We sell bench equipment to cell-culture and teaching laboratories. They ask us for a cordless, rechargeable, pistol-grip controller that fills and empties serological pipettes, and we have none to offer.

1. Volume: 20,000 a year.
2. Pipettes: serological, 1 to 100 mL, with mouth ends 4.8 to 8.0 mm across, pushed in and held straight.
3. Pumping: 25 mL of water in under 5 s at the top setting, and at least five speed settings. Suction of at least 10 kPa with the mouth shut.
4. Control: one finger fills and another empties, on the hand that holds it, each within 8 mm of movement and 8 N. Emptying starts by the liquid's own weight, drop by drop. The user must feel a step of at least 1.5 N before power blows out the rest. Released, a full 25 mL pipette must not drip for a minute.
5. Overfilling: our stock hydrophobic disc filter must protect the inside. Its case is 29 mm across and 5 mm thick. It has Luer stubs 8 mm long, and the female one has a 6.5 mm hub. It is changed without tools in under 30 s. Reusable parts that get wet must stand steam at 121 °C for 20 minutes.
6. Cleaning: the outside is wiped with 70% ethanol.
7. Size and mass: within 180 x 50 x 190 mm and 220 g.
8. Power: seven hours of bench work with the pump running a sixth of the time. It recharges within four hours from our 5 V adapter, which has a 3.5 x 1.35 mm barrel plug. Users replace a worn battery without tools.
9. It still works after a fall from a 0.9 m bench.
10. Factory cost: at most 24 euros, battery included.
11. Maker: a plastics moulder with a small assembly line. Assembly is by hand, and nobody may trim or bend parts to adjust a unit.

**Design reasoning**

**What the liquid asks of the air**

25 mL in 5 s is 5 mL/s. A full 100 mL pipette holds a column of about 350 mm, or 3.4 kPa, so 10 kPa leaves a margin of three. Draining by weight needs a path that a finger can throttle. Blowing out needs pressure on the same path.

A small motor takes about 0.45 A at 3.6 V, or 1.6 W. Running a sixth of the time, that is 0.27 W, and 0.3 W with the electronics. Seven hours need 2.1 Wh.

**Choices that the limits settle**

| Question | Taken | Loses, and why |
|---|---|---|
| Two directions of flow | One diaphragm pump, with a finger valve on each port | A pump for each direction: the second motor adds 22 g to 200 g, over the limit, and adds cost. Reversing one motor changes nothing, as flap valves pass air one way only |
| Cell | 14500, 700 mAh, 21 g: 2.52 / 0.3 = 8.4 h | 10440, about 350 mAh: 4.2 h. 18650, about 46 g: 225 g in all |
| Metering | Rubber ring sliding over a vee groove | An on/off solenoid cannot follow a finger. A ring that crosses a drilled port is nibbled by its edge |
| Valve body | Moulded, then reamed | Machined from bar: six tapering grooves inside two bores would each be an extra operation, against the 24 euros |
| Nose joint | Screw thread | A bayonet has one fixed lift and cannot take up the scatter of filters and rubber |

**A pump in the foot of the grip**

The motor is 24.4 mm across and the grip is 29 mm wide inside, so it lies fore and aft at the bottom. An eccentric of 0.8 mm throw moves a diaphragm with a 9 mm piston in a 15 mm opening. On the mean diameter of 12 mm it sweeps 113 mm² x 1.6 mm = 0.18 mL a turn. At 3,500 rpm that is 10.5 mL/s before losses, twice the need.

At the top of the stroke about 0.36 mL of air remains. Ideal suction is therefore 0.18 / 0.54 of an atmosphere, about 33 kPa. At 30 kPa the rod carries 0.03 x 113 = 3.4 N.

One silicone sheet holds both flaps. Two foam pads steady the motor, and a rib 0.3 mm below catches it in a fall.

**Valves that a finger can meter**

Each trigger pushes a brass stem with two rings in a stepped bore; the pump's port lies between them. At rest the shut-off ring closes the way to the pipette, and the vent ring stands over grooves that let the port breathe. Whichever valve is idle therefore serves as the pump's intake or exhaust.

The shut-off ring slides over a groove that deepens from nothing. On the filling side it opens to 0.94² x tan 30° = 0.5 mm² at full stroke. Each ring has 0.835 mm for a 1 mm cord, a squeeze of 16 to 17%.

The tail leaves through a third ring at 3.94 mm, against a 4 mm bore. A full stroke displaces 0.37 mm² x 7 mm = 2.6 µL, so pressing the trigger does not push out a drop.

| Travel, mm | Upper trigger, fill | Lower trigger, empty |
|---|---|---|
| Path to pipette opens | 2.6 | 0.6 |
| Felt step | none | 3.4 |
| Motor starts | 2.3 | 4.8 |
| Vent shut | 4.1 | 6.8 |

The step comes from a spring leaf that the trigger's skirt pushes aside. The leaf is 5 mm wide, for a step of about 2 N. At 7 mm the step would be 2.8 N, and blowing out would take 1 N more. The skirts run under the switch levers and hold them at 10 degrees; they switch at 7.5. That margin is there for moulding scatter, so that no lever need be bent at assembly. Toward the levers' end stop it is only half a degree.

The return spring is long and soft, 42 mm when free. It gives 0.178 N/mm x 27 mm = 4.8 N at rest and 6.1 N at full stroke. A 27 mm spring of 0.41 N/mm would end at 7.8 N and take filling to 9.6 N. Ring drag is estimated at 1.7 N. The spring at rest gives 2.8 times that, because a valve that sticks open drops the sample. This costs finger force, as the last table shows.

**A nose built round the filter**

The 29 mm filter sits inside a 36 mm thread, which leads to a housing ring 42.6 mm across. Unscrewing the cone takes 6.5 / 2 = 3.25 turns and leaves 4 mm of the filter's rim free for the fingers.

The silicone adapter tapers from 9.3 to 4.3 mm over 22 mm, which spans both mouth ends. Six ribs on a 7.7 mm circle ahead of it keep an 8 mm end straight. Tightening the cone squeezes adapter, filter and gasket into one sealed stack.

**Housing and battery**

Two shells with 2 mm walls part on the middle plane, so nose, triggers, display and socket drop into half-openings. Four screws enter from the right. The cell lies under the roof. Its lid slides back 14.5 mm and lifts off, and the cell unplugs.

**Pieces and how they are made**

| Pieces | Material | Process | What it asks of the shape |
|---|---|---|---|
| Shells, lid, pump frame, chamber plate, speed keys | ABS | Injection moulding | Draft, thin ribs, openings on the parting |
| Nose cone, triggers | PP | Injection moulding | Cone threaded down to the collar's floor, so the core unscrews |
| Head fitting, valve block and cover, pump cover, rod, clamp plate | Acetal | Injection moulding; block and rod reamed | Grooves formed by core pins; 0.2 mm of melt in the cover's weld |
| Window | PC | Injection moulding | Hidden flange for the gate |
| Adapter, gasket, diaphragm, valve sheet, socket cap | Silicone | Compression moulding | Flash away from seals |
| Stems, eccentric | Brass C360 | Turning | Stock groove widths |
| Return springs | Stainless 304 | Coiling | Closed ends |
| Detent leaf | Stainless 301 | Stamping from strip | Bend radius of four thicknesses |
| Control board | FR4 | Reflow | Bare edges for the shell's slots |
| Motor pads | Foam | Die cutting | Plain outline |

At 20,000 a year moulds pay for themselves. One trigger serves both places. The two stems differ only in length.

Bought: motor, cell, filter, microswitches, key switches, charging socket, O-rings, stem clips, hose and screws.

**Putting it together**

1. Clamp the diaphragm to the rod and lower it through the frame. Screw on the motor, then fit the eccentric and the pump's plates.
2. Weld the cover, with its tail rings, to the valve block. Push in the greased stems with triggers and springs, and clip them.
3. Join pump and valve by their hoses on the bench.
4. Fit leaf, switches and socket to the left shell. Lay in the air unit, head fitting and display. Connect the nose hose and wires.
5. Close with the right shell. Add cell and lid, then gasket, filter, nose and socket cap.

**Against the brief**

| Need | Verdict |
|---|---|
| 20,000 a year | Met by choice of process |
| Mouth ends 4.8 to 8.0 mm | Met on size; not shown to hold thin ends straight; grip to be tested. The ribs do not reach ends under 7.7 mm. Only a ring of the taper holds these, and a 4.8 mm end can lean 1.45 mm in 26 mm, about 3 degrees, before it meets the ribs. The adapter needs a second guide for thin ends, which the model lacks; whether they then stay straight is to be tested |
| 25 mL in 5 s; 10 kPa | To be tested; 10.5 mL/s and 33 kPa before losses |
| Five speeds | To be tested: the board's firmware is to give six, set by two keys |
| 8 mm of movement | Met: 7 mm |
| 8 N | Missed: about 10.3 N blowing out. Filling takes 6.1 N for the spring, 1.7 N for the rings and 0.1 N for the switch, about 7.9 N, to be tested as the drag is an estimate. The leaf adds 2.4 N to blowing out. Before release the rings must drag about 1.1 N, so that the return springs can start at 3.1 N: 3.1 + 1.3 + 1.1 + 0.1 + 2.4 = 8.0 N. The model doesn't have such rings and springs. Rings squeezed less may leak and let the pipette drip, so a full 25 mL one must be shown to hold for its minute with them |
| One finger fills, another empties, by weight first | Met in layout: two triggers, and the lower path opens 4.2 mm before the motor starts. Control drop by drop to be tested |
| Step of 1.5 N | To be tested; about 2 N is expected |
| No drip for a minute | To be tested. The rings must stay greased; dry, they could hold a stem open |
| Filter fits, changed in 30 s | Fit met: the 29 mm case reaches 1 mm into a 31 mm bore, and a 6 mm lip grips the 6.5 mm hub. Time to be tested, and so is protection: overfilled liquid meets the membrane at up to 33 kPa. A wetted filter blocks and must be replaced |
| Steam at 121 °C | PP and silicone suit it; repeated cycles to be tested |
| Ethanol wipes | To be tested, above all ABS at the screws and the PC window |
| Size and mass | Met: 158 x 43 x 168 mm, 200 g, against 180 x 50 x 190 mm and 220 g |
| Seven hours | To be tested; 8.4 h by calculation, with a new cell |
| Recharge in four hours | To be tested; 0.7 Ah / 0.3 A = 2.3 h plus the taper. The socket fits the adapter's plug |
| Battery changed without tools | Met: the lid slides off and the cell unplugs by hand |
| Fall of 0.9 m | To be tested |
| 24 euros | Not costed. One motor, a shared trigger, a moulded valve block and stock rings serve it; sixteen screws work against it. Bought parts, mouldings and assembly time must be priced before release |
| No setting by hand | Not shown. Grooves and skirts fix every switching point, but the levers stop half a degree short of the switches' end. On a 10.8 mm lever that is 0.09 mm, less than the usual scatter of moulded parts. The switches must sit farther from the skirts, so that the levers are held midway, at 9 degrees, and the tolerances must be added up; scatter is then to be tested |

design.py (build123d, millimetres) builds the pieces and their assembly, and ends with product, the parts list, where each made piece names the folder of its shop programs. Its other words: bodies: what moves as one, the first standing still; joins: how the copies of a body hold; joints: a tree, each at 0 in the pose drawn; after: joints that move first; stops: copies that meet at the end of a range; loops: pins that close a linkage; followers: pushed along until they touch; springs: their two ends; order: each copy with the way it comes from, and how far; show: about six seconds of the product at work; stands: false if it is held, hung or bolted down; comes_out: pulls right out; along: threaded on before the wire is fixed; bends: pressed aside as the other moves; in_place: wound, tied or threaded where it sits; limbs: a latch, tab or flap that bends as part of its piece; yearly: how many are made in a year; spec: the ratings, loads, sizes and flows of such a product; harnesses: wires and cables with their ends, holds and runs, cut to length. Part 1 of 2:

FILE: design.py
"""Cordless serological pipette controller: a diaphragm pump, two trigger valves and a filtered silicone nose."""
import functools
import math

from build123d import *


def at(place, x=0, y=0, z=0):
    """A point of a sub-assembly, in the product."""
    return [round(v, 3) for v in (place * Pos(x, y, z)).position]


def way(place, x=0, y=0, z=0):
    """A direction of a sub-assembly, in the product."""
    return [round(v, 6) for v in (place * Pos(x, y, z)).position - place.position]


# Places of the sub-assemblies: x to the rear, z up
NOSE = Location((-59, 0, 138.5), (0, 15.3, 0))  # the nose's axis, at the underside of the ring
VALVE = Location((0.7, 0, 79.5), (0, 8, 0))  # the lower trigger's axis, at the front of the grip
BASE = Location((42.5, 0, 2), (0, 12, 0))  # the charging socket's axis, at the base
TAIL = Location((75.5, 0, 103.7), (0, -24, 0))  # the foot of the display face
PUMP = Location((20, 0, 22.5))  # the motor's axis, in the plane of the rod
AXIAL = Rot(0, 90, 0)  # lays a round piece's z to the rear
SIDEWAYS = Rot(-90, 0, 0)  # lays it to the right shell

# Housing
HALF, WALL, RIB, DRAFT, PLAY = 16.5, 2, 1, 0.6, 0.1
SLOPE = math.tan(math.radians(DRAFT))
SHOULDER = 12  # how far the edges run across before they round into the sides
# Side view: a corner's x, z and radius; then the next edge's rounding: knee, start of the flat side, swell
OUTLINE = [(*at(BASE, -41)[::2], 4, 0.4, 4, 0),  # base
           (*at(BASE, 10.5)[::2], 4, 9, 13, 0),  # back of the grip
           (52, 54, 80, 9, 13, 0),  # palm swell
           (47.5, 76, 50, 9, 13, 0),  # waist
           (52, 99.5, 13, 2, 6, 0),  # underside of the tail
           (*at(TAIL)[::2], 4, 0.4, 4, 0),  # display face
           (*at(TAIL, z=38.7)[::2], 10, 8.5, 13, 0),  # top
           (*at(NOSE, -17.2, z=32)[::2], 24, 9, 17, 1),  # dome
           (*at(NOSE, -17.2, z=3)[::2], 2.5, 1.5, 4, 0),  # underside of the barrel
           (-1, 120.5, 19, 11.5, 15, 0)]  # front of the grip
LIP_H, LEAD_H, LEAD_ANGLE = 1.2, 0.8, 17  # the seam's lip, and the lead-in at the top of each rib
HEEL = (48.8, 1.3)  # the lowest place of the seam
RING_R, RING_H, RING_EDGE, CONING = 21.3, 8, 1.5, 0.05
GROOVES, GROOVE_PITCH, GROOVE_W, GROOVE_DEPTH, GROOVE_Z, GROOVE_X = 8, 6.4, 2.7, 0.5, 13.3, -22
GROOVE_RAKE = 13.5
SCREWS = [at(NOSE, 30, z=20)[::2], (37, 111), (38, 55), (9.8, 17)]
SCREW_D, PILOT, CLEAR, BOSS_D, WELL_D = 2.2, 1.75, 2.4, 4.8, 4.8
BOSS_Y, WELL_FLOOR = 3, 1.6
SMALL_SCREW_D, SMALL_PILOT, SMALL_BOSS_D = 1.8, 1.35, 3.8  # for leaf and switches
FORKS = {"top": (46, 106.5, 15, 2.8), "middle": (36, 62.8, -35, 2.4), "low": (44.5, 36, 90, 2)}  # wire forks: x, z, slope of the wires, gap
FORK_D, FORK_Y = 2, 4
RECESS_D, RECESS_H, SOCKET_D, SOCKET_FLATS = 11, 4.6, 8, 7.3  # DC socket 3.5 x 1.35, M8
CAP_FRONT, CAP_BACK, CAP_W = -14, 6, 24
CAP_BEAD, CAP_PLUG = 0.5, 3  # the bead snaps behind the wall

# Battery lid and bay, from NOSE
LID_Z, LID_X, LID_FOOT, LID_BROW, LID_TRAVEL = 24.5, 36, 40.5, 29.5, 14.5
RIDGES, RIDGE_W, RIDGE_H, RIDGE_SPAN, RIDGE_SWEEP = (40.5, 45.5), 1, 0.6, 7, 2
HOOKS, HOOK_L, HOOK_Y, HOOK_T, LEDGE_Z = (54, 86), 4, 10.3, 1.4, 23
GUIDE_X, GUIDE_L, GUIDE_Y = 60, 10, 12.35
TONGUE_W, TONGUE_T, TONGUE_Z, CATCH_X, CATCH_H, CATCH_ANGLE = 8, 1.4, 28.6, 24.5, 0.85, 55
CELL_D, CELL_L, CELL_X, CELL_Z = 14.5, 52, 42, 19.2  # 14500 with its protection; the room behind it is for the fingers at its plug

# Nose, from NOSE
COLLAR_R, COLLAR_H, CONE_R, TIP_R, CONE_L, TIP_HOLE = 20.8, 13, 15.2, 9.9, 61.5, 13.9
FLUTES, FLUTE_W, FLUTE_DEPTH, FLUTE_TOP = 18, 3.1, 0.5, -2.7
THREAD_D, THREAD_PITCH, THREAD_L = 36, 2, 6.5
UNSCREWED = 360 * THREAD_L / THREAD_PITCH
KEY_W, GASKET_D, GASKET_Z, ELBOW_Z, ELBOW_L = 2, 12, -4, 10.5, 5
GASKET_BORE, GASKET_LIP, GASKET_LIP_Z, GASKET_LIP_W = 8.8, 6, 1.4, 0.8  # the bore clears Luer lock lugs of 7.78
FILTER_D, FILTER_T, FILTER_Z, HUB_D, LUER_L = 29, 5, -10.5, 6.5, 8
MOUTH_D, THROAT_D, TAPER_L = 9.3, 4.3, 22  # serological pipette nose
ENTRY_L, SPLINES, SPLINE_D, SPLINE_W = 9, 6, 7.7, 1.6  # ribs ahead of the seat grip a mouth end of 8 and keep it straight
ADAPTER_D, FINS, FIN_PITCH, FIN_T, SQUEEZE = 14, 5, 10.5, 2.5, 0.25

# Triggers and valves, from VALVE
TRIGGER_D, TRIGGER_X, DISH, TRIGGER_PITCH, STAGGER, TRAVEL = 16, -10.8, 2.5, 24.5, 5, 7
SKIRT_D, SKIRT_X, SKIRT_END, SKIRT_EDGE, TRIGGER_WALL, SPRING_X = 18.6, 5.5, 10.5, 0.2, 1.6, -7.5
FRONT_D, BARREL_D, BORE_D, SEAT_BORE = 11.2, 9.4, 4.79, 4  # an oversize 3/16 inch reamer, and a 4 mm one
MOUTH_X, WEB_X, PORT_X, STEP_X, BLOCK_END, WEB_W, GALLERY_W = 7.5, 19.4, 22, 23, 33.8, 5.6, 2.6
EAR_X, EAR_Z, EAR_T = 16.2, 14, 2.4  # the block's screw
COVER_T, COVER_RIM, COVER_LAP, WELD_L, WELD_SHEAR = 2.5, 1.2, 1.8, 1.2, 0.2  # an ultrasonic shear joint
CORD, GLAND_W = 1, 1.3  # all rings are 50 Shore A, and greased
RINGS, RING_DS, GLAND_DS = (12, 24.8), (3, 2.2), (3.12, 2.33)  # vent ring and shut-off ring
TAIL_SEAL_D, TAIL_GLAND_D = 3.8, 5.6  # the tail is as thick as the shut-off ring's bore, so the stroke moves no air in the pipette
FILL_OPENS, FILL_SHUTS, EMPTY_OPENS, EMPTY_SHUTS = 2.6, 4.1, 0.6, 6.8  # travel at which the rings stand on the tips of metering and vent grooves
BLEED_DEPTH, BLEED_L = 1, 4.7  # these grooves are vees of 60 degrees, which deepen over this length
SPIGOT_D, SPIGOT_L, STEM_D, WAIST_D, TAIL_D, END_D, END_L, LAND = 4, 6, 4.7, 3.6, 3.94, 3.2, 1.6, 1.2  # the spigot is knurled
CLIP_D, CLIP_GROOVE, CLIP_T, CLIP_SLOT = 6, 2.3, 0.6, 0.7  # DIN 6799
SPRING_D, SPRING_WIRE, SPRING_COILS, SPRING_FREE, POCKET_L = 8.8, 0.55, 8, 42, 2  # 4.8 N at rest, 2.8 times the drag of the rings, and 6.1 N at full stroke
BARB_L, BARB_D, BARB_CREST, DUCT_D, STUB_D, STUB_L, BARB_LEAN = 5, 3, 3.25, 1.4, 3.6, 6.8, 40  # for hose 4 x 2.5
LEAF_T, LEAF_W, LEAF_R, LEAF_Y, LEAF_ROOT, LEAF_PEG, LEAF_SCREW, LEAF_END = 0.4, 5, 1.6, 8.1, 33, 35, 39, 41.5
LEAF_KNEE, LEAF_RAMP, LEAF_STEP, LEAF_LEGS = 18.2, 10, 60, (3.8, 2.3)  # at half stroke the skirt meets the steep end: a step of 2 N
LEAF_SCREW_L, SWITCH_SCREW_L = 4, 12
PIN_D, PEG_D, SWITCH_PITCH, SWITCH_T, SWITCH_HINGE = 2, 1.85, 6.5, 5.8, (-5.4, 5.3)
STEM_X = MOUTH_X - TRAVEL  # the trigger's boss ends here, and stops on the barrel
CLIP_X = BLOCK_END + COVER_T  # at rest the clips lie on the cover
UPPER = Pos(-STAGGER, 0, TRIGGER_PITCH)
AXES = [VALVE * UPPER * AXIAL, VALVE * AXIAL]
BORES = [Pos(0, 0, TRIGGER_PITCH) * AXIAL, AXIAL * Rot(0, 0, 180)]  # x points to the gallery between them
SUCTION = Pos(PORT_X, 0, TRIGGER_PITCH) * Rot(180 + BARB_LEAN, 0, 0)
PRESSURE = Pos(PORT_X, 0, 0) * Rot(175, 0, 0)
OUTLET = Pos(PORT_X, 0, 10) * Rot(BARB_LEAN, 0, 0)
EAR = Pos(EAR_X, EAR_T / 2, EAR_Z) * SIDEWAYS
# A lever switches at 7.5 degrees and bottoms at 10.5. The skirts run under the levers, switch them at 2.3 and 4.8 of travel, and then hold them at 10 degrees
SWITCHES = [VALVE * UPPER * Pos(11.75, 0, 17.1) * Rot(0, 30, 0) * SIDEWAYS, VALVE * Pos(13.2, 0, -16.7) * Rot(0, -20, 0) * SIDEWAYS.inverse()]

# Pump, from PUMP
THROW, JOURNAL_D, ROD_W, ECCENTRIC_L, RIM_D, RIM_T, SHAFT_D, SHAFT_L = 0.8, 6, 4, 8.4, 7.6, 3.8, 2, 11  # the eccentric is set flush with the shaft's end
ECCENTRIC_BORE, JOURNAL_R, SET_SCREW_D, SET_SCREW_L = SHAFT_D + 0.02, JOURNAL_D / 2 - 0.03, 2, 3  # the journal is greased
ECCENTRIC_PROFILE = [(RIM_D / 2, 0), (RIM_D / 2, RIM_T), (JOURNAL_R, RIM_T), (JOURNAL_R, ECCENTRIC_L - 0.2), (JOURNAL_R - 0.2, ECCENTRIC_L)]
MOTOR_D, MOTOR_L, MOTOR_X, MOTOR_BOSS, MOTOR_SCREWS, MOTOR_TABS = 24.4, 12.3, 5, 6, 17, 16
HEAD_W, HEAD_SCREWS, DECK_Z, DECK_T, DECK_BOSS, LUG_W, LUG_Y = 22, 16.6, 18, 3, 4, 8, 13.8
PISTON_D, WORKING_D, SEAL_D, BEAD_H, MEMBRANE, HUB_T, CLAMP_T = 9, 15, 18.4, 1.5, 0.5, 0.8, 1.5
PLATE_T, ROOF, SHEET_T, SHEET_SEAT, TAB_W, TOP_T = 6.5, 3.7, 1, 0.8, 2.4, 2.6
FLAP_X, FLAP_D, FLAP_L, FLAP_GAP, FLAP_LIFT, FLAP_LAND, SEAT_D = 4, 3.4, 3, 1, 1, 1.5, 2
GUSSET_T, GUSSET_Y, GUSSET_Z, EDGE_R = 1.6, 9.6, 2.5, 0.5
PUMP_PORTS = (FLAP_X, -1.7)  # suction, pressure
PAD_W, PAD_L, PAD_T, PAD_R = 10, 14, 3.2, 1

# Display face, from PANEL
PANEL_Z = 16
PANEL = TAIL * Pos(0, 0, PANEL_Z) * Plane.YZ.location
WINDOW_W, WINDOW_H, WINDOW_Z, WINDOW_T, WINDOW_LAP, WINDOW_SEAT = 20, 19.4, -0.3, 1.4, 1.2, -2.6
KEYS, KEY_D, KEY_H, KEY_RIM, KEY_RIM_T, KEY_TRAVEL, TACT_H = [(-4.5, -3.5), (4.5, -3.5)], 6, 4.2, 7.4, 1.1, 0.25, 4.3
BOARD_W, BOARD_H, BOARD_T, BOARD_Y, BOARD_Z, BOARD_CORNER = 28, 25, 1.2, 3, -7.5, 2
KEY_PLAY = round(WINDOW_Z - WINDOW_T - KEY_RIM_T - TACT_H - BOARD_Z, 2)  # no stack of tolerances holds a switch down
BOARD = PANEL * Pos(0, BOARD_Y, BOARD_Z - BOARD_T)
# The board's plug from pin 1 on: net, far end, colour, amps
GRIP_WIRES = [("GND", "empty.1", "black", 0.01), ("EMPTY", "empty.2", "green", 0.01), ("MOTOR", "motor.1", "blue", 0.45), ("VBAT", "motor.2", "red", 0.45),
              ("VIN", "socket.1", "orange", 0.3), ("GND", "socket.2", "black", 0.3), ("FILL", "fill.2", "yellow", 0.01), ("GND", "fill.1", "black", 0.01)]
UP = (Align.CENTER, Align.CENTER, Align.MIN)
DOWN = (Align.CENTER, Align.CENTER, Align.MAX)


def turned(*profile):
    """A profile of (radius, z), revolved about z."""
    with BuildPart() as solid:
        with BuildSketch(Plane.XZ):
            Polygon(*profile, align=None)
        revolve()
    return solid.part


def post(d, top, length):
    """A round boss or core pin, d across at z = top, with draft to its root."""
    return turned((0, top), (d / 2, top), (d / 2 + abs(length) * SLOPE, top - length), (0, top - length))


def barb(stub, d=STUB_D):
    """A hose barb on a stub, along z."""
    neck = BARB_D / 2
    return turned((0, 0), (d / 2, 0), (d / 2, stub), (neck, stub), (neck, stub + 2.5), (BARB_CREST / 2, stub + 2.8), (neck, stub + BARB_L), (0, stub + BARB_L))


def rail(level, inset):
    """The side view at one of four levels from the parting to the flat side: corners and straight edges in turn."""
    edges, corners = [], []
    for (x0, z0, _, knee, flat, swell), (x1, z1, *_) in zip(OUTLINE, OUTLINE[1:] + OUTLINE[:1]):
        knee += inset * math.tan(math.atan2(HALF - SHOULDER, knee) / 2)
        depth, y = [(inset, 0), (inset + 2 * SLOPE * SHOULDER, SHOULDER - inset / 2), (knee, HALF + swell - inset), (flat + inset / 3, HALF - inset)][level]
        edges.append((Vector(x1 - x0, 0, z1 - z0).normalized(), depth, Vector(0, -y, 0)))
    for (x, z, radius, *_), (u, du, yu), (v, dv, yv) in zip(OUTLINE, edges[-1:] + edges, edges):
        turn = math.atan2(u.X * v.Z - u.Z * v.X, u.dot(v))
        shift, reach = (v * du - u * dv) / math.sin(turn), radius * math.tan(abs(turn) / 2)
        tip, near = Vector(x, 0, z) + shift, 1 - 4 / 3 * math.tan(turn / 4) / math.tan(turn / 2)
        before, after = u * -max(reach + shift.dot(u), 1), v * max(reach - shift.dot(v), 1)
        corners.append([tip + before + yu, tip + before * near + yu, tip + after * near + yv, tip + after + yv])
    return [span for a, b in zip(corners, corners[1:] + corners[:1]) for span in (a, [a[-1], b[0]])]


@functools.cache
def hull(inset=0):
    """The left half of the housing's body, lofted over its rails, inset under the skin."""
    rails = [rail(level, inset) for level in range(4)]
    flats = [Face(Wire([Edge.make_bezier(*span) for span in spans])) for spans in (rails[0], rails[-1])]
    return Solid(Shell(flats + [Face.make_bezier_surface(net) for net in zip(*rails)])).fix()


def rim(inset):
    """The housing's outline at the parting."""
    return Face(Wire([Edge.make_bezier(*span) for span in rail(0, inset)]))


def lid_room(gap=0):
    """What the lid takes of the housing."""
    with BuildPart() as room:
        with BuildSketch(Plane.XZ):
            Polygon((LID_FOOT + gap, LID_Z + gap), (140, LID_Z + gap), (140, 40), (LID_X + gap, 40), (LID_X + gap, LID_BROW + gap), align=None)
        extrude(amount=RING_R, both=True)
    return NOSE * room.part


def openings():
    """Seats and holes that lie on the parting."""
    bore, seat = THREAD_D / 2 + PLAY, RING_R - WALL
    with BuildPart() as head:
        add(turned((0, -1), (bore, -1), (bore, WALL), (seat, WALL + PLAY), (seat, RING_H - WALL), (0, RING_H - WALL + seat * CONING)))
        with GridLocations(0, 2 * bore + 4.2, 1, 2):
            Box(KEY_W, 4, 2 * RING_H, mode=Mode.SUBTRACT)
    with BuildPart() as socket:
        Cylinder(SOCKET_D / 2 + PLAY, RECESS_H + WALL + 1, align=UP)
        Box(RECESS_D, SOCKET_FLATS + 2 * PLAY, 20, mode=Mode.INTERSECT)
        Cylinder(RECESS_D / 2, 2 * RECESS_H)
        with Locations((0, 0, RECESS_H + WALL)):  # the nut's seat
            Cylinder(RECESS_D / 2 + 0.4, 1, align=UP)
    with BuildPart() as window:
        with BuildSketch():
            x, y = WINDOW_W / 2, WINDOW_H / 2
            Polygon((-x, -y), (0, -y - x * SLOPE), (x, -y), (x, y), (0, y + x * SLOPE), (-x, y), align=None)
        extrude(amount=-WINDOW_SEAT, both=True)
    hole, skirt = TRIGGER_D / 2 + 0.25, SKIRT_D / 2 + 0.25
    guide = turned((0, -6), (hole, -6), (hole, SKIRT_X - 0.3), (skirt, SKIRT_X - 0.3), (skirt, SKIRT_END), (0, SKIRT_END))
    return [NOSE * head.part, BASE * socket.part, PANEL * window.part, lid_room(), *(axis * guide for axis in AXES)]


def rib(place, x, z, long, high, top, lead=LEAD_ANGLE):
    """A drafted rib on the left wall, long x high from the corner x, z, with a lead-in that narrows its top, at y = -top."""
    grow = 2 * (HALF - top) * SLOPE
    with BuildPart() as solid:
        with BuildSketch(Plane.ZX.offset(-HALF)):
            with Locations((z + high / 2, x + long / 2)):
                Rectangle(abs(high) + grow, abs(long) + grow)
        extrude(amount=HALF - top - LEAD_H, taper=DRAFT)
        extrude(solid.faces().sort_by(Axis.Y)[-1], LEAD_H, taper=lead)
    return place * solid.part


def pillar(x, z, d, top, root=HALF):
    """A boss or pin on the left wall, or the pin that cores it, from y = -top to y = -root."""
    return Pos(x, 0, z) * SIDEWAYS * post(d, -top, root - top)


def shelf(thick):
    """Half of the shelf that lies between the socket's flange and nut."""
    return rib(BASE, -RECESS_D / 2 - 2, RECESS_H + (WALL - thick) / 2, RECESS_D + 7, thick, 0)


def within(features):
    """Ribs and bosses, trimmed to the middle of the wall."""
    room = hull(WALL / 2) + Solid.extrude(rim(WALL), (0, HALF, 0))
    return [solid for feature in features for solid in (feature & room).solids()]


@functools.cache
def shell():
    """A left half with all that both halves have."""
    floor, bay, around = CELL_Z - CELL_D / 2 - PLAY - RIB, CELL_X - PLAY - RIB, 2 * (PLAY + RIB)
    lug, deck, board = LUG_W / 2 + PLAY + RIB, DECK_Z - DECK_T - PLAY - RIB, PANEL_Z + BOARD_Y - BOARD_H / 2 - PLAY - RIB
    ribs = [(NOSE, bay, floor, CELL_L + around, RIB, PLAY), (NOSE, bay, floor, RIB, 7, PLAY), (NOSE, bay + CELL_L + around, floor, -RIB, 5, PLAY),  # battery bay
            *((NOSE, x, floor, RIB, LEDGE_Z - floor, CELL_D / 2 + PLAY) for x in (CELL_X + 4, HOOKS[0] + HOOK_L + LID_TRAVEL + PLAY)),  # these centre the cell; the second stops the lid
            *((NOSE, x - 1, LEDGE_Z, HOOK_L + 1, 2, HOOK_Y + 2 * PLAY) for x in HOOKS), (NOSE, CATCH_X, TONGUE_Z + PLAY, 1.5, 2, PLAY, DRAFT),  # the lid's ledges and catch
            *((PUMP, x, deck, RIB, DECK_T + around, HEAD_W / 2 + PLAY) for x in (-lug, lug - RIB)),  # pocket for the pump's lug
            *((PUMP, -lug, z, 2 * lug, RIB, HEAD_W / 2 + PLAY) for z in (deck, DECK_Z + PLAY)),
            *((TAIL, x, board, RIB, BOARD_H + around, BOARD_W / 2 - 1.5) for x in (BOARD_Z + PLAY, BOARD_Z - BOARD_T - PLAY - RIB)),  # the board's slot
            *((TAIL, BOARD_Z + PLAY + RIB, z, -BOARD_T - around, t, BOARD_W / 2 - 3.5) for z, t in ((board + RIB, -3), (board + BOARD_H + around, -RIB))),
            (PUMP, MOTOR_X + 3, -MOTOR_D / 2 - 0.3, 1.2, -8, PLAY),  # catches the motor in a fall
            *((VALVE, CLIP_X + PLAY, z, 16, RIB, PLAY) for z in (5.5, TRIGGER_PITCH - 6.5)),  # buttresses that take the finger's force
            (VALVE, BLOCK_END, (TRIGGER_PITCH - RIB) / 2, 16, RIB, WEB_W / 2 + COVER_RIM),  # bears the valve cover's side
            (BASE, -RECESS_D / 2 - 2, 0, RIB, RECESS_H + RIB, 0),  # carries the socket's shelf
            (TAIL, WINDOW_SEAT - WINDOW_T - PLAY, PANEL_Z - 7, -1.4, 14, WINDOW_W / 2)]  # behind the window
    with BuildPart() as ring:
        with BuildSketch(Plane.XZ) as section:
            Polygon((0, 0.15 - RING_R * CONING), (RING_R, 0.15), (RING_R, RING_H), (0, RING_H + RING_R * CONING), align=None)
            fillet(section.vertices().group_by(Axis.X)[-1].sort_by(Axis.Y)[-1], RING_EDGE)
        revolve(revolution_arc=-180)
    with BuildPart() as grooves:
        with BuildSketch(Plane(BASE * Plane.ZX.offset(-HALF - 1).location)):
            with Locations([(GROOVE_Z + k * GROOVE_PITCH, GROOVE_X - k * GROOVE_PITCH * math.tan(math.radians(GROOVE_RAKE))) for k in range(GROOVES)]):
                RectangleRounded(GROOVE_W, 40, 0.9, align=(Align.CENTER, Align.MIN))
        extrude(amount=HALF + 2, taper=DRAFT)
        add(hull(GROOVE_DEPTH), mode=Mode.SUBTRACT)
    with BuildPart() as half:
        add([hull(), NOSE * ring.part])
        add([hull(WALL), grooves.part], mode=Mode.SUBTRACT)
        add(within([rib(*sizes) for sizes in ribs]))
    return half.part


def make_left_shell():
    cover = BARREL_D / 2 + COVER_RIM - PLAY
    floor = HALF - 2.1
    screwed = [*((p, BOSS_Y, floor, BOSS_D, PILOT - 0.1) for p in SCREWS), (at(VALVE * EAR)[::2], EAR_T / 2, floor, BOSS_D - 0.4, PILOT - 0.2),
               (at(VALVE, LEAF_SCREW)[::2], LEAF_Y, floor - 1, SMALL_BOSS_D, SMALL_PILOT)]
    seats = [shelf(WALL), *(rib(VALVE, BLOCK_END - 2, z, 6, t, -1) for z, t in ((-cover, -RIB), (TRIGGER_PITCH + cover, RIB))),  # the valve cover lies between these
             pillar(*at(VALVE, LEAF_PEG)[::2], PEG_D, LEAF_Y - 1.2), rib(VALVE, LEAF_ROOT, -LEAF_W / 2, RIB, LEAF_W, LEAF_Y, DRAFT),
             rib(VALVE, LEAF_ROOT + RIB / 2, -RIB / 2, LEAF_SCREW - LEAF_ROOT, RIB, LEAF_Y, DRAFT)]
    for place in SWITCHES:  # each has a peg and a screw
        peg = at(place, -SWITCH_PITCH / 2)[::2]
        seats += [pillar(*peg, 2.6, SWITCH_T / 2), pillar(*peg, PEG_D, SWITCH_T / 2 - 4, SWITCH_T / 2)]
        screwed.append((at(place, SWITCH_PITCH / 2)[::2], SWITCH_T / 2, floor, SMALL_BOSS_D, SMALL_PILOT - 0.1))
    for x, z, slope, gap in FORKS.values():
        seats += [pillar(*at(Pos(x, 0, z) * Rot(0, -slope, 0), z=side * (gap + FORK_D) / 2)[::2], FORK_D, -FORK_Y - 2) for side in (-1, 1)]
    with BuildPart() as left:
        add([shell(), *within(seats + [pillar(*p, d, top) for p, top, _, d, _ in screwed])])
        extrude(rim(WALL / 2 + 0.05) - rim(WALL), LIP_H, dir=(0, 1, 0))
        add(openings(), mode=Mode.SUBTRACT)
        add([pillar(*p, pilot, depth, 0) & hull(WALL) for p, _, depth, _, pilot in screwed], mode=Mode.SUBTRACT)  # the pilot holes end at the wall
    return left.part


def make_right_shell():
    bosses = [pillar(*p, WELL_D + 2.4, -BOSS_Y) for p in SCREWS]
    with BuildPart() as right:
        add([shell(), *within([*bosses, shelf(WALL - 3 * PLAY)])])  # this shelf slips under the nut, which is already tight on the left one
        extrude(rim(WALL / 2 - 0.05) - rim(WALL + 0.15), LIP_H + 2 * PLAY, dir=(0, -1, 0), mode=Mode.SUBTRACT)
        add(openings(), mode=Mode.SUBTRACT)
        add([pillar(*p, *size) for p in SCREWS for size in ((WELL_D, WELL_FLOOR - BOSS_Y, RING_R), (CLEAR, -BOSS_Y, 0))], mode=Mode.SUBTRACT)
        mirror(about=Plane.XZ, mode=Mode.REPLACE)
    return right.part


def make_battery_lid():
    home = NOSE.inverse()
    with BuildPart() as ridges:
        with BuildSketch(Plane.XY.offset(LID_BROW)):
            with Locations([(x, 0) for x in RIDGES]):
                Polygon((0, 0), (RIDGE_SWEEP, -RIDGE_SPAN), (RIDGE_SWEEP + RIDGE_W, -RIDGE_SPAN), (RIDGE_W, 0), align=None)
        extrude(amount=5)
        add(home * hull(-RIDGE_H), mode=Mode.INTERSECT)
    with BuildPart() as hooks:
        foot = LEDGE_Z - PLAY - HOOK_T
        with BuildSketch(Plane.XY.offset(foot + 10)):
            with Locations([(x + HOOK_L / 2, -HOOK_Y - 0.2) for x in HOOKS]):
                Rectangle(HOOK_L + 0.3, 2 * HOOK_T + 0.8)
        extrude(amount=-10, taper=1)
        with Locations((HOOKS[0], -HOOK_Y, LEDGE_Z - PLAY)):
            Box(100, 5, LID_Z - LEDGE_Z + 2 * PLAY, align=(Align.CENTER, Align.MAX, Align.MIN), mode=Mode.SUBTRACT)
        with BuildSketch(Plane.XY.offset(foot + 10)):  # a rail that runs along the shell's edge
            with Locations((GUIDE_X, -GUIDE_Y)):
                Rectangle(GUIDE_L, HOOK_T, align=Align.MIN)
        extrude(amount=-8, taper=1)
        add(home * hull(WALL / 2), mode=Mode.INTERSECT)
    with BuildPart() as keel:  # holds the cell down
        with BuildSketch(Plane.XY.offset(CELL_Z + CELL_D / 2 + PLAY)):
            with Locations((CELL_X + CELL_L / 2, 0)):
                Rectangle(CELL_L - 12, RIB)
        extrude(amount=4, taper=-1)
    with BuildPart() as lid:
        add([home * hull(), ridges.part])
        add(home * hull(WALL), mode=Mode.SUBTRACT)
        add(home * lid_room(PLAY), mode=Mode.INTERSECT)
        add(hooks.part)
        with BuildSketch(Plane.XZ):  # tongue, with a bead that clicks behind the catch
            x, z = CATCH_X, TONGUE_Z
            Polygon((x - 2.5, z - TONGUE_T), (LID_X + 1.8, z - TONGUE_T), (LID_X + 2.2, z + 2.2), (LID_X + PLAY, z + 2.2), (LID_X + PLAY, z), (x, z),
                    (x - CATCH_H / math.tan(math.radians(CATCH_ANGLE)), z + CATCH_H), (x - 1, z + CATCH_H), (x - 2.5, z - PLAY), align=None)
        extrude(amount=TONGUE_W / 2)
        mirror(about=Plane.XZ)
        add(keel.part)
    return lid.part


def cone_bore(z):
    """The nose cone's inside radius."""
    return TIP_R - WALL + (z + CONE_L) * (CONE_R - TIP_R) / (CONE_L - COLLAR_H)


def make_nose_cone():
    step, tip = WALL - COLLAR_H, WALL - CONE_L
    with BuildPart() as cone:
        with BuildSketch(Plane.XZ) as section:
            Polygon((TIP_HOLE / 2, -CONE_L), (TIP_R, -CONE_L), (CONE_R, -COLLAR_H), (COLLAR_R - 0.2, -COLLAR_H), (COLLAR_R, -PLAY), (THREAD_D / 2, -PLAY),
                    (THREAD_D / 2, step), (cone_bore(step), step), (cone_bore(tip), tip), (TIP_HOLE / 2, tip), align=None)
            fillet([v for v in section.vertices() if round(v.X, 1) in (TIP_R, round(COLLAR_R - 0.2, 1))], 1.5)
            fillet([v for v in section.vertices() if round(v.X, 1) == CONE_R or round(v.Y) == step and v.X < COLLAR_R - WALL], 0.6)
        revolve()
        with BuildSketch(Plane.XY.offset(-COLLAR_H)):
            with PolarLocations(COLLAR_R - 0.2 - FLUTE_DEPTH, FLUTES, start_angle=180 / FLUTES):
                Rectangle(2, FLUTE_W, align=(Align.MIN, Align.CENTER))
        extrude(amount=COLLAR_H + FLUTE_TOP, taper=DRAFT, mode=Mode.SUBTRACT)
    return cone.part


def make_pipette_adapter():
    foot = WALL - CONE_L
    length, r = FILTER_Z + SQUEEZE - foot, ADAPTER_D / 2
    mouth, taper = MOUTH_D / 2 + 0.5, ENTRY_L - WALL
    with BuildPart() as splines:  # they run out in the taper, and the pipette's end seals beyond them
        add(turned((mouth + 0.5, -WALL), (r - 1, -WALL), (r - 1, taper + TAPER_L), (SPLINE_D / 2, taper + TAPER_L), (SPLINE_D / 2, 0.5)))
        with BuildSketch(Plane.XY.offset(-WALL)):
            with PolarLocations(MOUTH_D / 2, SPLINES):
                Rectangle(WALL, SPLINE_W)
        extrude(amount=ENTRY_L + TAPER_L / 2, mode=Mode.INTERSECT)
    with BuildPart() as adapter:  # serological nose below, flush with the cone's tip, where a finger pushes it out; a bore that grips a male Luer above
        add(turned((mouth, -WALL), (r, -WALL), (r, length), (2.2, length), (1.7, length - 1), (THROAT_D / 2, taper + TAPER_L), (MOUTH_D / 2, taper), (MOUTH_D / 2 + 0.1, 0.5 - WALL)))
        add(splines.part)
        for z in (k * FIN_PITCH for k in range(FINS)):
            add(turned((r, z), (cone_bore(foot + z) + PLAY / 2, z), (cone_bore(foot + z + FIN_T) + PLAY / 2, z + FIN_T), (r, z + FIN_T)))
    return adapter.part


def make_disc_filter():
    top = FILTER_T + LUER_L  # male Luer below, female Luer above; the porous membrane is left open
    return turned((1.1, -LUER_L), (1.98, -LUER_L), (1.98 + 0.03 * LUER_L, 0), (FILTER_D / 2, 0), (FILTER_D / 2, FILTER_T), (HUB_D / 2, FILTER_T), (HUB_D / 2, top), (2.145, top),
                  (2.145 - 0.03 * (LUER_L + 2), FILTER_T - 2), (12.5, FILTER_T - 2), (12.5, 2), (1.1, 2))


def make_filter_gasket():
    bore, lip, r = GASKET_BORE / 2, GASKET_LIP / 2, GASKET_D / 2 + SQUEEZE
    top, foot = RING_H - 2 * WALL - GASKET_Z - 1, FILTER_Z + FILTER_T - SQUEEZE - GASKET_Z
    with BuildPart() as gasket:  # its flange seals on the filter's disc, and only a lip grips the hub
        add(turned((bore, foot), (r + 1.2, foot), (r + 1.2, 0), (r, 0), (r, top - 1), (r - 0.6, top), (bore, top), (bore, GASKET_LIP_Z), (lip, GASKET_LIP_Z), (lip, GASKET_LIP_Z - GASKET_LIP_W), (bore, 0)))
    return gasket.part


def make_head_fitting():
    r, flange, top, roof = THREAD_D / 2, RING_R - WALL - PLAY, RING_H - WALL - PLAY, RING_H - 2 * WALL
    socket = GASKET_D / 2
    with BuildPart() as head:
        add(turned((r - 2.5, -THREAD_L), (r, -THREAD_L), (r, WALL + PLAY), (flange, WALL + 2 * PLAY), (flange, top), (2.8, top + 0.8), (2.8, ELBOW_Z + 2.2), (0, ELBOW_Z + 2.5),
                   (0, ELBOW_Z + 1), (1.1, ELBOW_Z + 1), (1.3, roof), (socket, roof), (socket, GASKET_Z), (socket + 1.6, GASKET_Z), (socket + 1.8, roof + 0.5), (r - 2.7, roof)))
        with Locations(Pos(0, 0, ELBOW_Z) * AXIAL):
            add(Pos(0, 0, 1.5) * barb(ELBOW_L - 1.5))
            Cylinder(DUCT_D / 2, ELBOW_L + BARB_L, align=UP, mode=Mode.SUBTRACT)
        with GridLocations(0, THREAD_D + 4.2, 1, 2):
            Box(KEY_W + 2 * PLAY, 4, 2 * RING_H, mode=Mode.SUBTRACT)
    return head.part


def make_trigger():
    r, skirt, bore, boss = TRIGGER_D / 2, SKIRT_D / 2, TRIGGER_D / 2 - TRIGGER_WALL, SPIGOT_D / 2 + 1.5
    dish = ((r - 0.8) ** 2 + DISH**2) / (2 * DISH)
    with BuildPart() as trigger:
        add(turned((0, TRIGGER_X), (r - 0.2, TRIGGER_X), (r, SKIRT_X), (skirt - 0.05, SKIRT_X), (skirt, SKIRT_END - SKIRT_EDGE), (skirt - SKIRT_EDGE, SKIRT_END), (skirt - TRIGGER_WALL, SKIRT_END),
                   (skirt - TRIGGER_WALL - 0.1, SKIRT_X + 2), (bore, SKIRT_X + 1), (bore - 0.2, SPRING_X), (boss + 0.1, SPRING_X), (boss, STEM_X), (0, STEM_X)))
        fillet(trigger.edges().filter_by(GeomType.CIRCLE).sort_by(Axis.Z)[0], 0.5)
        with Locations((0, 0, TRIGGER_X + DISH - dish)):
            Sphere(dish, rotation=(90, 0, 0), mode=Mode.SUBTRACT)
        with Locations((0, 0, STEM_X)):
            Cylinder(SPIGOT_D / 2, SPIGOT_L + 1, align=DOWN, mode=Mode.SUBTRACT)
    return trigger.part


def stem_profile(longer=0):
    """(radius, z) from the spigot over guide, waist and tail to the end that takes the clip, without the grooves."""
    spigot, r, waist, tail, end = SPIGOT_D / 2 + 0.05, STEM_D / 2, WAIST_D / 2, TAIL_D / 2, END_D / 2
    shoulder, guide = STEM_X - longer, RINGS[0] + GLAND_W / 2
    return [(spigot - 0.3, shoulder - SPIGOT_L), (spigot, shoulder - SPIGOT_L + 0.8), (spigot, shoulder), (r, shoulder), (r, guide + 0.5), (waist, guide + LAND),
            (waist, RINGS[1] - 0.3), (tail, RINGS[1] + 0.3), (tail, CLIP_X - 1), (end, CLIP_X), (end, CLIP_X + END_L - 0.2), (end - 0.2, CLIP_X + END_L)]


def stem_grooves():
    """Diameter, middle and width of both glands and of the clip's groove."""
    return [*((d, z, GLAND_W) for d, z in zip(GLAND_DS, RINGS)), (CLIP_GROOVE, CLIP_X + CLIP_T - CLIP_SLOT / 2, CLIP_SLOT)]


def make_valve_stem(longer=0):
    profile = stem_profile(longer)
    with BuildPart() as stem:
        add(turned((0, profile[0][1]), *profile, (0, profile[-1][1])))
        with BuildSketch(Plane.XZ):
            for d, z, width in stem_grooves():
                with Locations((d / 2, z)):
                    Rectangle(BORE_D, width, align=(Align.MIN, Align.CENTER))
        revolve(mode=Mode.SUBTRACT)
    return stem.part


def make_long_valve_stem():
    return make_valve_stem(STAGGER)


def make_stem_clip():
    with BuildPart() as clip:
        with BuildSketch():
            Circle(CLIP_D / 2)
            Circle(CLIP_GROOVE / 2, mode=Mode.SUBTRACT)
            Rectangle(CLIP_D, 1.94, align=(Align.MIN, Align.CENTER), mode=Mode.SUBTRACT)
        extrude(amount=CLIP_T)
    return clip.part


def waist_x(stock):
    """Where the lead-in behind a bore's step ends."""
    return STEP_X + 1 + 2.5 * stock


def valve_bore(mouth, stock):
    """Spring pocket and stepped bore; the shut-off ring passes the pump's port untouched in the wider step. stock is left for the reamers."""
    pocket, r, seat = SPRING_D / 2 + 0.15, BORE_D / 2, SEAT_BORE / 2
    return turned((0, mouth - POCKET_L), (pocket + 0.03, mouth - POCKET_L), (pocket, mouth), (r + 0.3, mouth), (r - stock / 8, mouth + 0.8), (r - stock, STEP_X), (r - 0.2, STEP_X + 0.1),
                  (seat - 0.6 * stock, waist_x(stock)), (seat - stock / 8, BLOCK_END), (0, BLOCK_END))


def bleed(bore, tip, end):
    """A vee groove along the +x side of a bore, from nothing at its tip to the bore's open end. It leads air past a ring: the further from the tip, the more."""
    full = tip + math.copysign(BLEED_L, end - tip)
    with BuildPart() as groove:
        for z, depth in ((tip - (full - tip) / 10, -BLEED_DEPTH / 10), (full, BLEED_DEPTH), (end, BLEED_DEPTH + 2 * SLOPE * abs(end - full))):
            with BuildSketch(Plane.XY.offset(z)):
                with Locations((bore / 2 + depth, 0)):
                    RegularPolygon(1.2, 3, align=(Align.MAX, Align.CENTER))
        loft(ruled=True)
    return groove.part


def seam(grow):
    """The outline of the valve block's rear end, where the cover is welded on."""
    draft = (BLOCK_END - PORT_X) * SLOPE
    with BuildSketch() as outline:
        Rectangle(WEB_W + 2 * (grow - draft), TRIGGER_PITCH, align=(Align.CENTER, Align.MIN))
        with Locations((0, 0), (0, TRIGGER_PITCH)):
            Circle(BARREL_D / 2 + grow - draft)
    return outline.sketch


def make_valve_block(stock=0):
    valves = list(zip(BORES, (MOUTH_X - STAGGER, MOUTH_X), (FILL_OPENS, EMPTY_OPENS), (FILL_SHUTS, EMPTY_SHUTS)))
    with BuildPart() as block:
        for place, mouth, *_ in valves:
            add(place * turned((0, mouth - POCKET_L), (FRONT_D / 2, mouth - POCKET_L), (FRONT_D / 2 + 0.2, PORT_X), (BARREL_D / 2, PORT_X),
                               (BARREL_D / 2 - (BLOCK_END - PORT_X) * SLOPE, BLOCK_END), (0, BLOCK_END)))
        for end in (WEB_X, BLOCK_END):
            with BuildSketch(Plane.YZ.offset(PORT_X)):
                Rectangle(WEB_W, TRIGGER_PITCH, align=(Align.CENTER, Align.MIN))
            extrude(amount=abs(end - PORT_X), dir=(end - PORT_X, 0, 0), taper=DRAFT)
        with BuildSketch(Plane.ZY.offset(-WEB_X)):  # the ear hangs on the upper barrel, between the paths of both skirts
            with Locations((EAR_Z - 3, 0)):
                Rectangle(8.6, EAR_T + 0.06, align=(Align.MIN, Align.CENTER))
        extrude(amount=WEB_X - EAR_X + 3, taper=DRAFT)
        with Locations(SUCTION, PRESSURE, OUTLET):
            add(barb(STUB_L))
        for place, mouth, opens, shuts in valves:
            add([place * valve_bore(mouth, stock), place * bleed(SEAT_BORE, RINGS[1] + opens, BLOCK_END)], mode=Mode.SUBTRACT)
            add([place * Rot(0, 0, side) * bleed(BORE_D, RINGS[0] + shuts, mouth) for side in (-90, 90)], mode=Mode.SUBTRACT)
        for length, width, depth in ((TRIGGER_PITCH - 8.8, GALLERY_W, BLOCK_END - WEB_X - 1.5), (TRIGGER_PITCH, 1.6, 1.2)):  # the gallery, and its ways to both metering grooves
            with BuildSketch(Plane.ZY.offset(-BLOCK_END)):
                with Locations((TRIGGER_PITCH / 2, 0)):
                    Rectangle(length, width)
            extrude(amount=depth, taper=DRAFT, mode=Mode.SUBTRACT)
        if not stock:
            with Locations(SUCTION, PRESSURE, OUTLET):
                Cylinder(DUCT_D / 2, STUB_L + BARB_L, align=UP, mode=Mode.SUBTRACT)
            with Locations(EAR):
                Hole(SCREW_D / 2 + 0.05)
    return block.part


def make_valve_cover():
    with BuildPart() as cover:
        extrude(Plane.YZ.offset(-COVER_LAP) * seam(COVER_RIM + 0.05), COVER_LAP + COVER_T, taper=DRAFT)
        for start, grow in ((0, -WELD_SHEAR), (-WELD_L, 0.05)):  # the rim's mouth locates it on the block, and the step behind that melts
            extrude(Plane.YZ.offset(start) * seam(grow), -COVER_T, mode=Mode.SUBTRACT)
        with Locations(BORES):
            Cylinder(TAIL_GLAND_D / 2, GLAND_W, align=UP, mode=Mode.SUBTRACT)
            Hole(TAIL_D / 2 + 0.15)
    return cover.part


def make_return_spring():
    r, length = SPRING_D / 2, MOUTH_X - SPRING_X
    return turned((r - SPRING_WIRE, 0), (r, 0), (r, length), (r - SPRING_WIRE, length))


def make_detent_leaf():
    knee = Vector(LEAF_KNEE, LEAF_T / 2)
    apex = knee + Vector(-LEAF_LEGS[0], 0).rotate(Axis.Z, LEAF_RAMP)
    with BuildPart() as leaf:
        with BuildLine() as middle:
            FilletPolyline((LEAF_END, knee.Y), knee, apex, apex + Vector(-LEAF_LEGS[1], 0).rotate(Axis.Z, LEAF_STEP), radius=LEAF_R + LEAF_T / 2)
        with BuildSketch(Plane.YZ.offset(LEAF_END)):
            Rectangle(LEAF_T, LEAF_W, align=(Align.MIN, Align.CENTER))
        sweep(path=middle.wire())
        with Locations([Pos(x, 0, 0) * SIDEWAYS for x in (LEAF_SCREW, LEAF_PEG)]):
            Hole(PIN_D / 2)
    return leaf.part


def head_screws():
    return GridLocations(HEAD_SCREWS, HEAD_SCREWS, 2, 2)


def make_pump_frame():
    under = DECK_Z - DECK_T
    with BuildPart() as frame:
        with BuildSketch(Plane.XY.offset(under)):
            RectangleRounded(HEAD_W, HEAD_W, (HEAD_W - HEAD_SCREWS) / 2)
            Rectangle(LUG_W, 2 * LUG_Y)
            Circle(WORKING_D / 2, mode=Mode.SUBTRACT)
        extrude(amount=DECK_T)
        fillet(frame.faces().sort_by(Axis.Z)[-1].inner_wires()[0].edges(), EDGE_R)  # the diaphragm rolls over this edge
        for x, z, draft in ((MOTOR_X + 0.1, under, 0), (MOTOR_X, under - DECK_BOSS, 0.17), (MOTOR_X, -MOTOR_BOSS, 0.36)):  # the motor's plate: its seat stays square
            with BuildSketch(Plane(origin=(x, 0, z))):
                Rectangle(WALL + 0.3 - draft, HEAD_W - 2 * draft, align=(Align.MAX, Align.CENTER))
        loft(ruled=True)
        for side in (-1, 1):  # gussets from the deck down to the motor's screws
            for z, reach, thick in ((under, MOTOR_X + HEAD_SCREWS / 2 - 2.4, GUSSET_T), (GUSSET_Z, 0.5, GUSSET_T - 0.3)):
                with BuildSketch(Plane(origin=(MOTOR_X - 1, side * GUSSET_Y, z))):
                    Rectangle(reach, thick, align=(Align.MAX, Align.CENTER))
            loft()
        with head_screws():
            add(turned((0, under - DECK_BOSS), (BOSS_D / 2, under - DECK_BOSS), (BOSS_D / 2 + 0.1, under), (0, under)))
            Hole(PILOT / 2)
            add(post(PILOT, under, DECK_BOSS), mode=Mode.SUBTRACT)
        with BuildSketch(Plane.YZ):
            Circle(MOTOR_BOSS / 2 + 0.05)
            with GridLocations(MOTOR_SCREWS, 0, 2, 1):
                Circle(1.1)
        extrude(amount=MOTOR_X, mode=Mode.SUBTRACT)
    return frame.part


def make_eccentric():
    with BuildPart() as eccentric:
        add(turned((0, 0), *ECCENTRIC_PROFILE, (0, ECCENTRIC_L)))
        with Locations((0, -THROW)):
            Hole(ECCENTRIC_BORE / 2)
        with Locations(Pos(0, -THROW, RIM_T / 2) * SIDEWAYS):
            Cylinder(SET_SCREW_D / 2, RIM_D, align=UP, mode=Mode.SUBTRACT)
    return eccentric.part


def make_rod(stock=0):
    length = DECK_Z
    with BuildPart() as rod:
        with BuildSketch(Plane.YZ):
            Circle(JOURNAL_D / 2 + 1.5)
            Rectangle(3.5, 8, align=(Align.CENTER, Align.MIN))
            Circle(JOURNAL_D / 2 - stock, mode=Mode.SUBTRACT)
        extrude(amount=ROD_W / 2, both=True)
        add(turned((0, 7), (2.2, 7.5), (2.2, length - 1.8), (PISTON_D / 2, length - 1.2), (PISTON_D / 2, length), (2, length), (2, length + HUB_T), (0, length + HUB_T)))
        fillet(rod.edges().filter_by(GeomType.CIRCLE).filter_by_position(Axis.Z, length, length).sort_by(SortBy.RADIUS)[-1], EDGE_R)
        with Locations((0, 0, length + HUB_T)):
            Hole(PILOT / 2, 7)
    return rod.part


def make_diaphragm():
    hub, r = PISTON_D / 2 - 0.5, WORKING_D / 2
    with BuildPart() as diaphragm:
        add(turned((2, 0), (SEAL_D / 2, 0), (SEAL_D / 2, BEAD_H), (r, BEAD_H), (r - 0.3, MEMBRANE), (hub + 0.3, MEMBRANE), (hub, HUB_T + 0.2), (2, HUB_T + 0.2)))
    return diaphragm.part


def make_clamp_plate():
    with BuildPart() as plate:
        Cylinder(PISTON_D / 2, CLAMP_T, align=UP)
        fillet(plate.edges().sort_by(Axis.Z)[0], EDGE_R)
        with Locations((0, 0, CLAMP_T)):
            CounterSinkHole(CLEAR / 2, 2, counter_sink_angle=90)
    return plate.part


def head_plate(thick):
    """A round plate with four screw ears."""
    with BuildPart() as plate:
        add(post(HEAD_W - 0.2, thick, thick))
        with head_screws():
            add(post(HEAD_W - HEAD_SCREWS - 0.2, thick, thick))
            add(post(CLEAR, 0, -thick), mode=Mode.SUBTRACT)
    return plate.part


def flap(grow):
    """A valve flap's outline about its seat, hinged toward -y."""
    with BuildSketch() as outline:
        Circle(FLAP_D / 2 + grow)
        Rectangle(FLAP_D + 2 * grow, FLAP_L, align=(Align.CENTER, Align.MAX))
    return outline.sketch


def make_chamber_plate():
    seat, bead = SEAL_D / 2 + 0.35, BEAD_H - SQUEEZE
    with BuildPart() as plate:
        add(head_plate(PLATE_T))
        add(turned((0, 0), (seat, 0), (seat, bead), (WORKING_D / 2, bead), (PISTON_D / 2 + 2, ROOF), (0, ROOF)), mode=Mode.SUBTRACT)
        with Locations((0, 0, PLATE_T)):
            Hole(seat, SHEET_SEAT)
            Box(TAB_W + 0.4, HEAD_W, SHEET_SEAT, align=(Align.CENTER, Align.MIN, Align.MAX), mode=Mode.SUBTRACT)
        extrude(Pos(FLAP_X, 0, PLATE_T) * flap(FLAP_GAP), -SHEET_SEAT - FLAP_LIFT, mode=Mode.SUBTRACT)  # the inlet flap opens downward
        with GridLocations(2 * FLAP_X, 0, 2, 1):
            Hole(SEAT_D / 2)
    return plate.part


def make_valve_sheet():
    land = offset(flap(FLAP_GAP), FLAP_LAND)
    with BuildPart() as sheet:
        with BuildSketch(Plane.XY.offset((SHEET_T - MEMBRANE) / 2)):
            Circle(SEAL_D / 2 + 0.15)
            Rectangle(TAB_W, HEAD_W / 2 - 0.3, align=(Align.CENTER, Align.MIN))  # keeps the flaps over their seats
        extrude(amount=MEMBRANE)
        with BuildSketch():  # only a land round each flap is squeezed; it spreads over the thin web
            with GridLocations(2 * FLAP_X, 0, 2, 1):
                add(land)
        extrude(amount=SHEET_T)
        for x, z in ((FLAP_X, SHEET_T - MEMBRANE), (-FLAP_X, 0)):  # each flap lies flush with the face of its seat
            extrude(Pos(x, 0, 0) * flap(FLAP_GAP), SHEET_T, mode=Mode.SUBTRACT)
            extrude(Pos(x, 0, z) * flap(0), MEMBRANE)
    return sheet.part


def make_pump_cover():
    with BuildPart() as cover:
        add(head_plate(TOP_T))
        with Locations([(x, 0) for x in PUMP_PORTS]):
            add(barb(TOP_T))
            Hole(DUCT_D / 2)
        with Locations((FLAP_X, 0)):
            Hole(SEAT_D / 2, FLAP_LIFT)
        extrude(Pos(-FLAP_X, 0, 0) * flap(FLAP_GAP), FLAP_LIFT, mode=Mode.SUBTRACT)  # the outlet flap opens upward
    return cover.part


def make_foam_pad():
    with BuildPart() as pad:
        with BuildSketch():
            RectangleRounded(PAD_W, PAD_L, PAD_R)
        extrude(amount=PAD_T)
    return pad.part


def make_window():
    wide, high, back = WINDOW_W - 2 * PLAY, WINDOW_H - 2 * PLAY, WINDOW_SEAT - WINDOW_T
    with BuildPart() as window:
        with Locations((0, 0, back)):
            Box(wide + 2 * WINDOW_LAP, high + 2 * WINDOW_LAP, WINDOW_T, align=UP)
        for inset, mode in ((0, Mode.ADD), (WINDOW_T, Mode.SUBTRACT)):
            with BuildSketch(Plane.XY.offset(back)):
                Rectangle(wide - 2 * inset, high - 2 * inset)
            extrude(amount=WINDOW_Z - back - inset, taper=1, mode=mode)
        with Locations(KEYS):
            add(post(KEY_D + 0.3, WINDOW_Z, WINDOW_T), mode=Mode.SUBTRACT)
    return window.part


def make_speed_key():
    with BuildPart() as key:
        add(turned((1.2, 0), (KEY_RIM / 2, 0), (KEY_RIM / 2, KEY_RIM_T), (KEY_D / 2, KEY_RIM_T), (KEY_D / 2 - 0.05, KEY_H), (0, KEY_H), (0, 2.6), (1.15, 2.6)))
        fillet(key.edges().filter_by(GeomType.CIRCLE).sort_by(Axis.Z)[-1], 0.8)
    return key.part


def make_board():
    with BuildPart() as board:
        with BuildSketch() as outline:
            Rectangle(BOARD_W, BOARD_H)
            chamfer(outline.vertices(), BOARD_CORNER)
        extrude(amount=BOARD_T)
    return board.part


def make_socket_cap():
    r = RECESS_D / 2 + SQUEEZE
    with BuildPart() as cap:
        with BuildSketch():
            with Locations((CAP_FRONT, 0)):
                RectangleRounded(CAP_BACK - CAP_FRONT, CAP_W, 1.5, align=(Align.MIN, Align.CENTER))
            with Locations((CAP_BACK - CAP_W, 0)):
                SlotOverall(2 * CAP_W, CAP_W, mode=Mode.INTERSECT)
        extrude(amount=-8)
        split(bisect_by=Plane(BASE.inverse()))  # its sole is level
        add(turned((r - 1.6, 0), (r, 0), (r, WALL + PLAY), (r + CAP_BEAD, WALL + 0.2), (r + CAP_BEAD, WALL + 0.5), (r - 0.4, CAP_PLUG), (r - 1.6, CAP_PLUG)))
    return cap.part


def make_screw(d, length, head, high, point):
    return turned((0, -length), (0.2 if point > 1 else d / 2 - point, -length), (d / 2, point - length), (d / 2, 0), (head / 2, 0), (head / 2, 0.55 * high), (head / 3, high), (0, high))


def make_set_screw():
    with BuildPart() as screw:
        Cylinder(SET_SCREW_D / 2, SET_SCREW_L, align=DOWN)
        chamfer(screw.edges().sort_by(Axis.Z)[0], 0.25)
        with BuildSketch():
            RegularPolygon(0.45, 6, major_radius=False)
        extrude(amount=-1.2, mode=Mode.SUBTRACT)
    return screw.part

def make_motor():
    with BuildPart() as motor:
        Cylinder(MOTOR_D / 2, MOTOR_L, align=DOWN)
        fillet(motor.edges().filter_by(GeomType.CIRCLE), 0.9)
        with Locations((0, 0, -MOTOR_L / 2)):
            Cylinder(MOTOR_BOSS / 2, MOTOR_L + 2.4)
        Cylinder(SHAFT_D / 2 + 0.02, 4.4, mode=Mode.SUBTRACT)
        with GridLocations(0, MOTOR_SCREWS, 1, 2):
            Hole(1, 3)
        with Locations((0, 0, -MOTOR_L)), GridLocations(0, MOTOR_TABS, 1, 2):
            Box(2.4, 0.4, 2.5, align=DOWN)
    return motor.part


def make_switch_case():
    with BuildPart() as case:
        with Locations((0, 1.75)):
            Box(12.8, 6.5, SWITCH_T)
        chamfer(case.edges().filter_by(Axis.Z), 0.4)
        with GridLocations(SWITCH_PITCH, 0, 2, 1):
            Hole(PIN_D / 2)
        with Locations(SWITCH_HINGE):
            Cylinder(0.65, 3.4, mode=Mode.SUBTRACT)
        with Locations((0, -3.25)), GridLocations(5.08, 0, 3, 1):
            Box(0.5, 3.5, 1.2)
    return case.part


def make_switch_lever():
    with BuildPart() as lever:
        with Locations(Location(SWITCH_HINGE, 12.5)):
            Cylinder(0.6, 3.2)
            Box(10.8, 0.3, 3.2, align=(Align.MIN, Align.CENTER, Align.CENTER))
    return lever.part


def make_key_switch():
    with BuildPart() as body:
        Box(6, 6, 3.5, align=UP)
        with GridLocations(4.5, 0, 2, 1):
            Box(0.7, 9, 0.3, align=UP)
        with Locations((0, 0, TACT_H)):
            Hole(1.85, 1.6 + KEY_TRAVEL)
    return body.part


def make_socket():
    with BuildPart() as socket:
        Cylinder(SOCKET_D / 2, 12, align=UP)
        Box(SOCKET_D, SOCKET_FLATS, 24, mode=Mode.INTERSECT)
        Cylinder(5.1, 1.5, align=DOWN)
        add(turned((0, -1.5), (1.95, -1.5), (1.95, 7.5), (0.65, 7.5), (0.65, -0.5), (0, -0.5)), mode=Mode.SUBTRACT)
        with Locations((0, 0, 12)), GridLocations(0, 2.6, 1, 3):
            Box(1.6, 0.3, 5, align=UP)
    return socket.part


def make_socket_nut():
    with BuildPart() as nut:
        with BuildSketch():
            RegularPolygon(5, 6, major_radius=False, rotation=30)
            Circle(SOCKET_D / 2, mode=Mode.SUBTRACT)
        extrude(amount=2)
    return nut.part


MOTOR = PUMP * Pos(MOTOR_X, 0, 0) * AXIAL.inverse()
ROD = PUMP * Pos(0, THROW, 0) * Rot(math.degrees(math.asin(THROW / DECK_Z)), 0, 0)
SOCKET = BASE * Pos(0, 0, RECESS_H)
COVER = VALVE * Pos(BLOCK_END, 0, 0)
TOP = PUMP * Pos(0, 0, DECK_Z + PLATE_T) * Rot(0, 0, 90)
ECCENTRIC = PUMP * Pos(MOTOR_X - SHAFT_L, THROW, 0) * AXIAL

if __name__ == "__main__":
    tapping = {length: make_screw(SCREW_D, length, 4.2, 1.8, 1.8) for length in (9.5, 16)}
    trigger, spring, clip = make_trigger(), make_return_spring(), make_stem_clip()
    vent_ring, shut_off_ring, tail_seal = (Torus((d + CORD) / 2, CORD / 2) for d in (*RING_DS, TAIL_SEAL_D))
    case, lever, key, key_switch, pad = make_switch_case(), make_switch_lever(), make_speed_key(), make_key_switch(), make_foam_pad()
    assembly = Compound(children=[
        Location() * make_left_shell(),  # Left shell-1
        Location() * make_right_shell(),  # Right shell-1
        *[Pos(x, WELL_FLOOR - BOSS_Y, z) * SIDEWAYS * tapping[9.5] for x, z in SCREWS],  # Housing screw
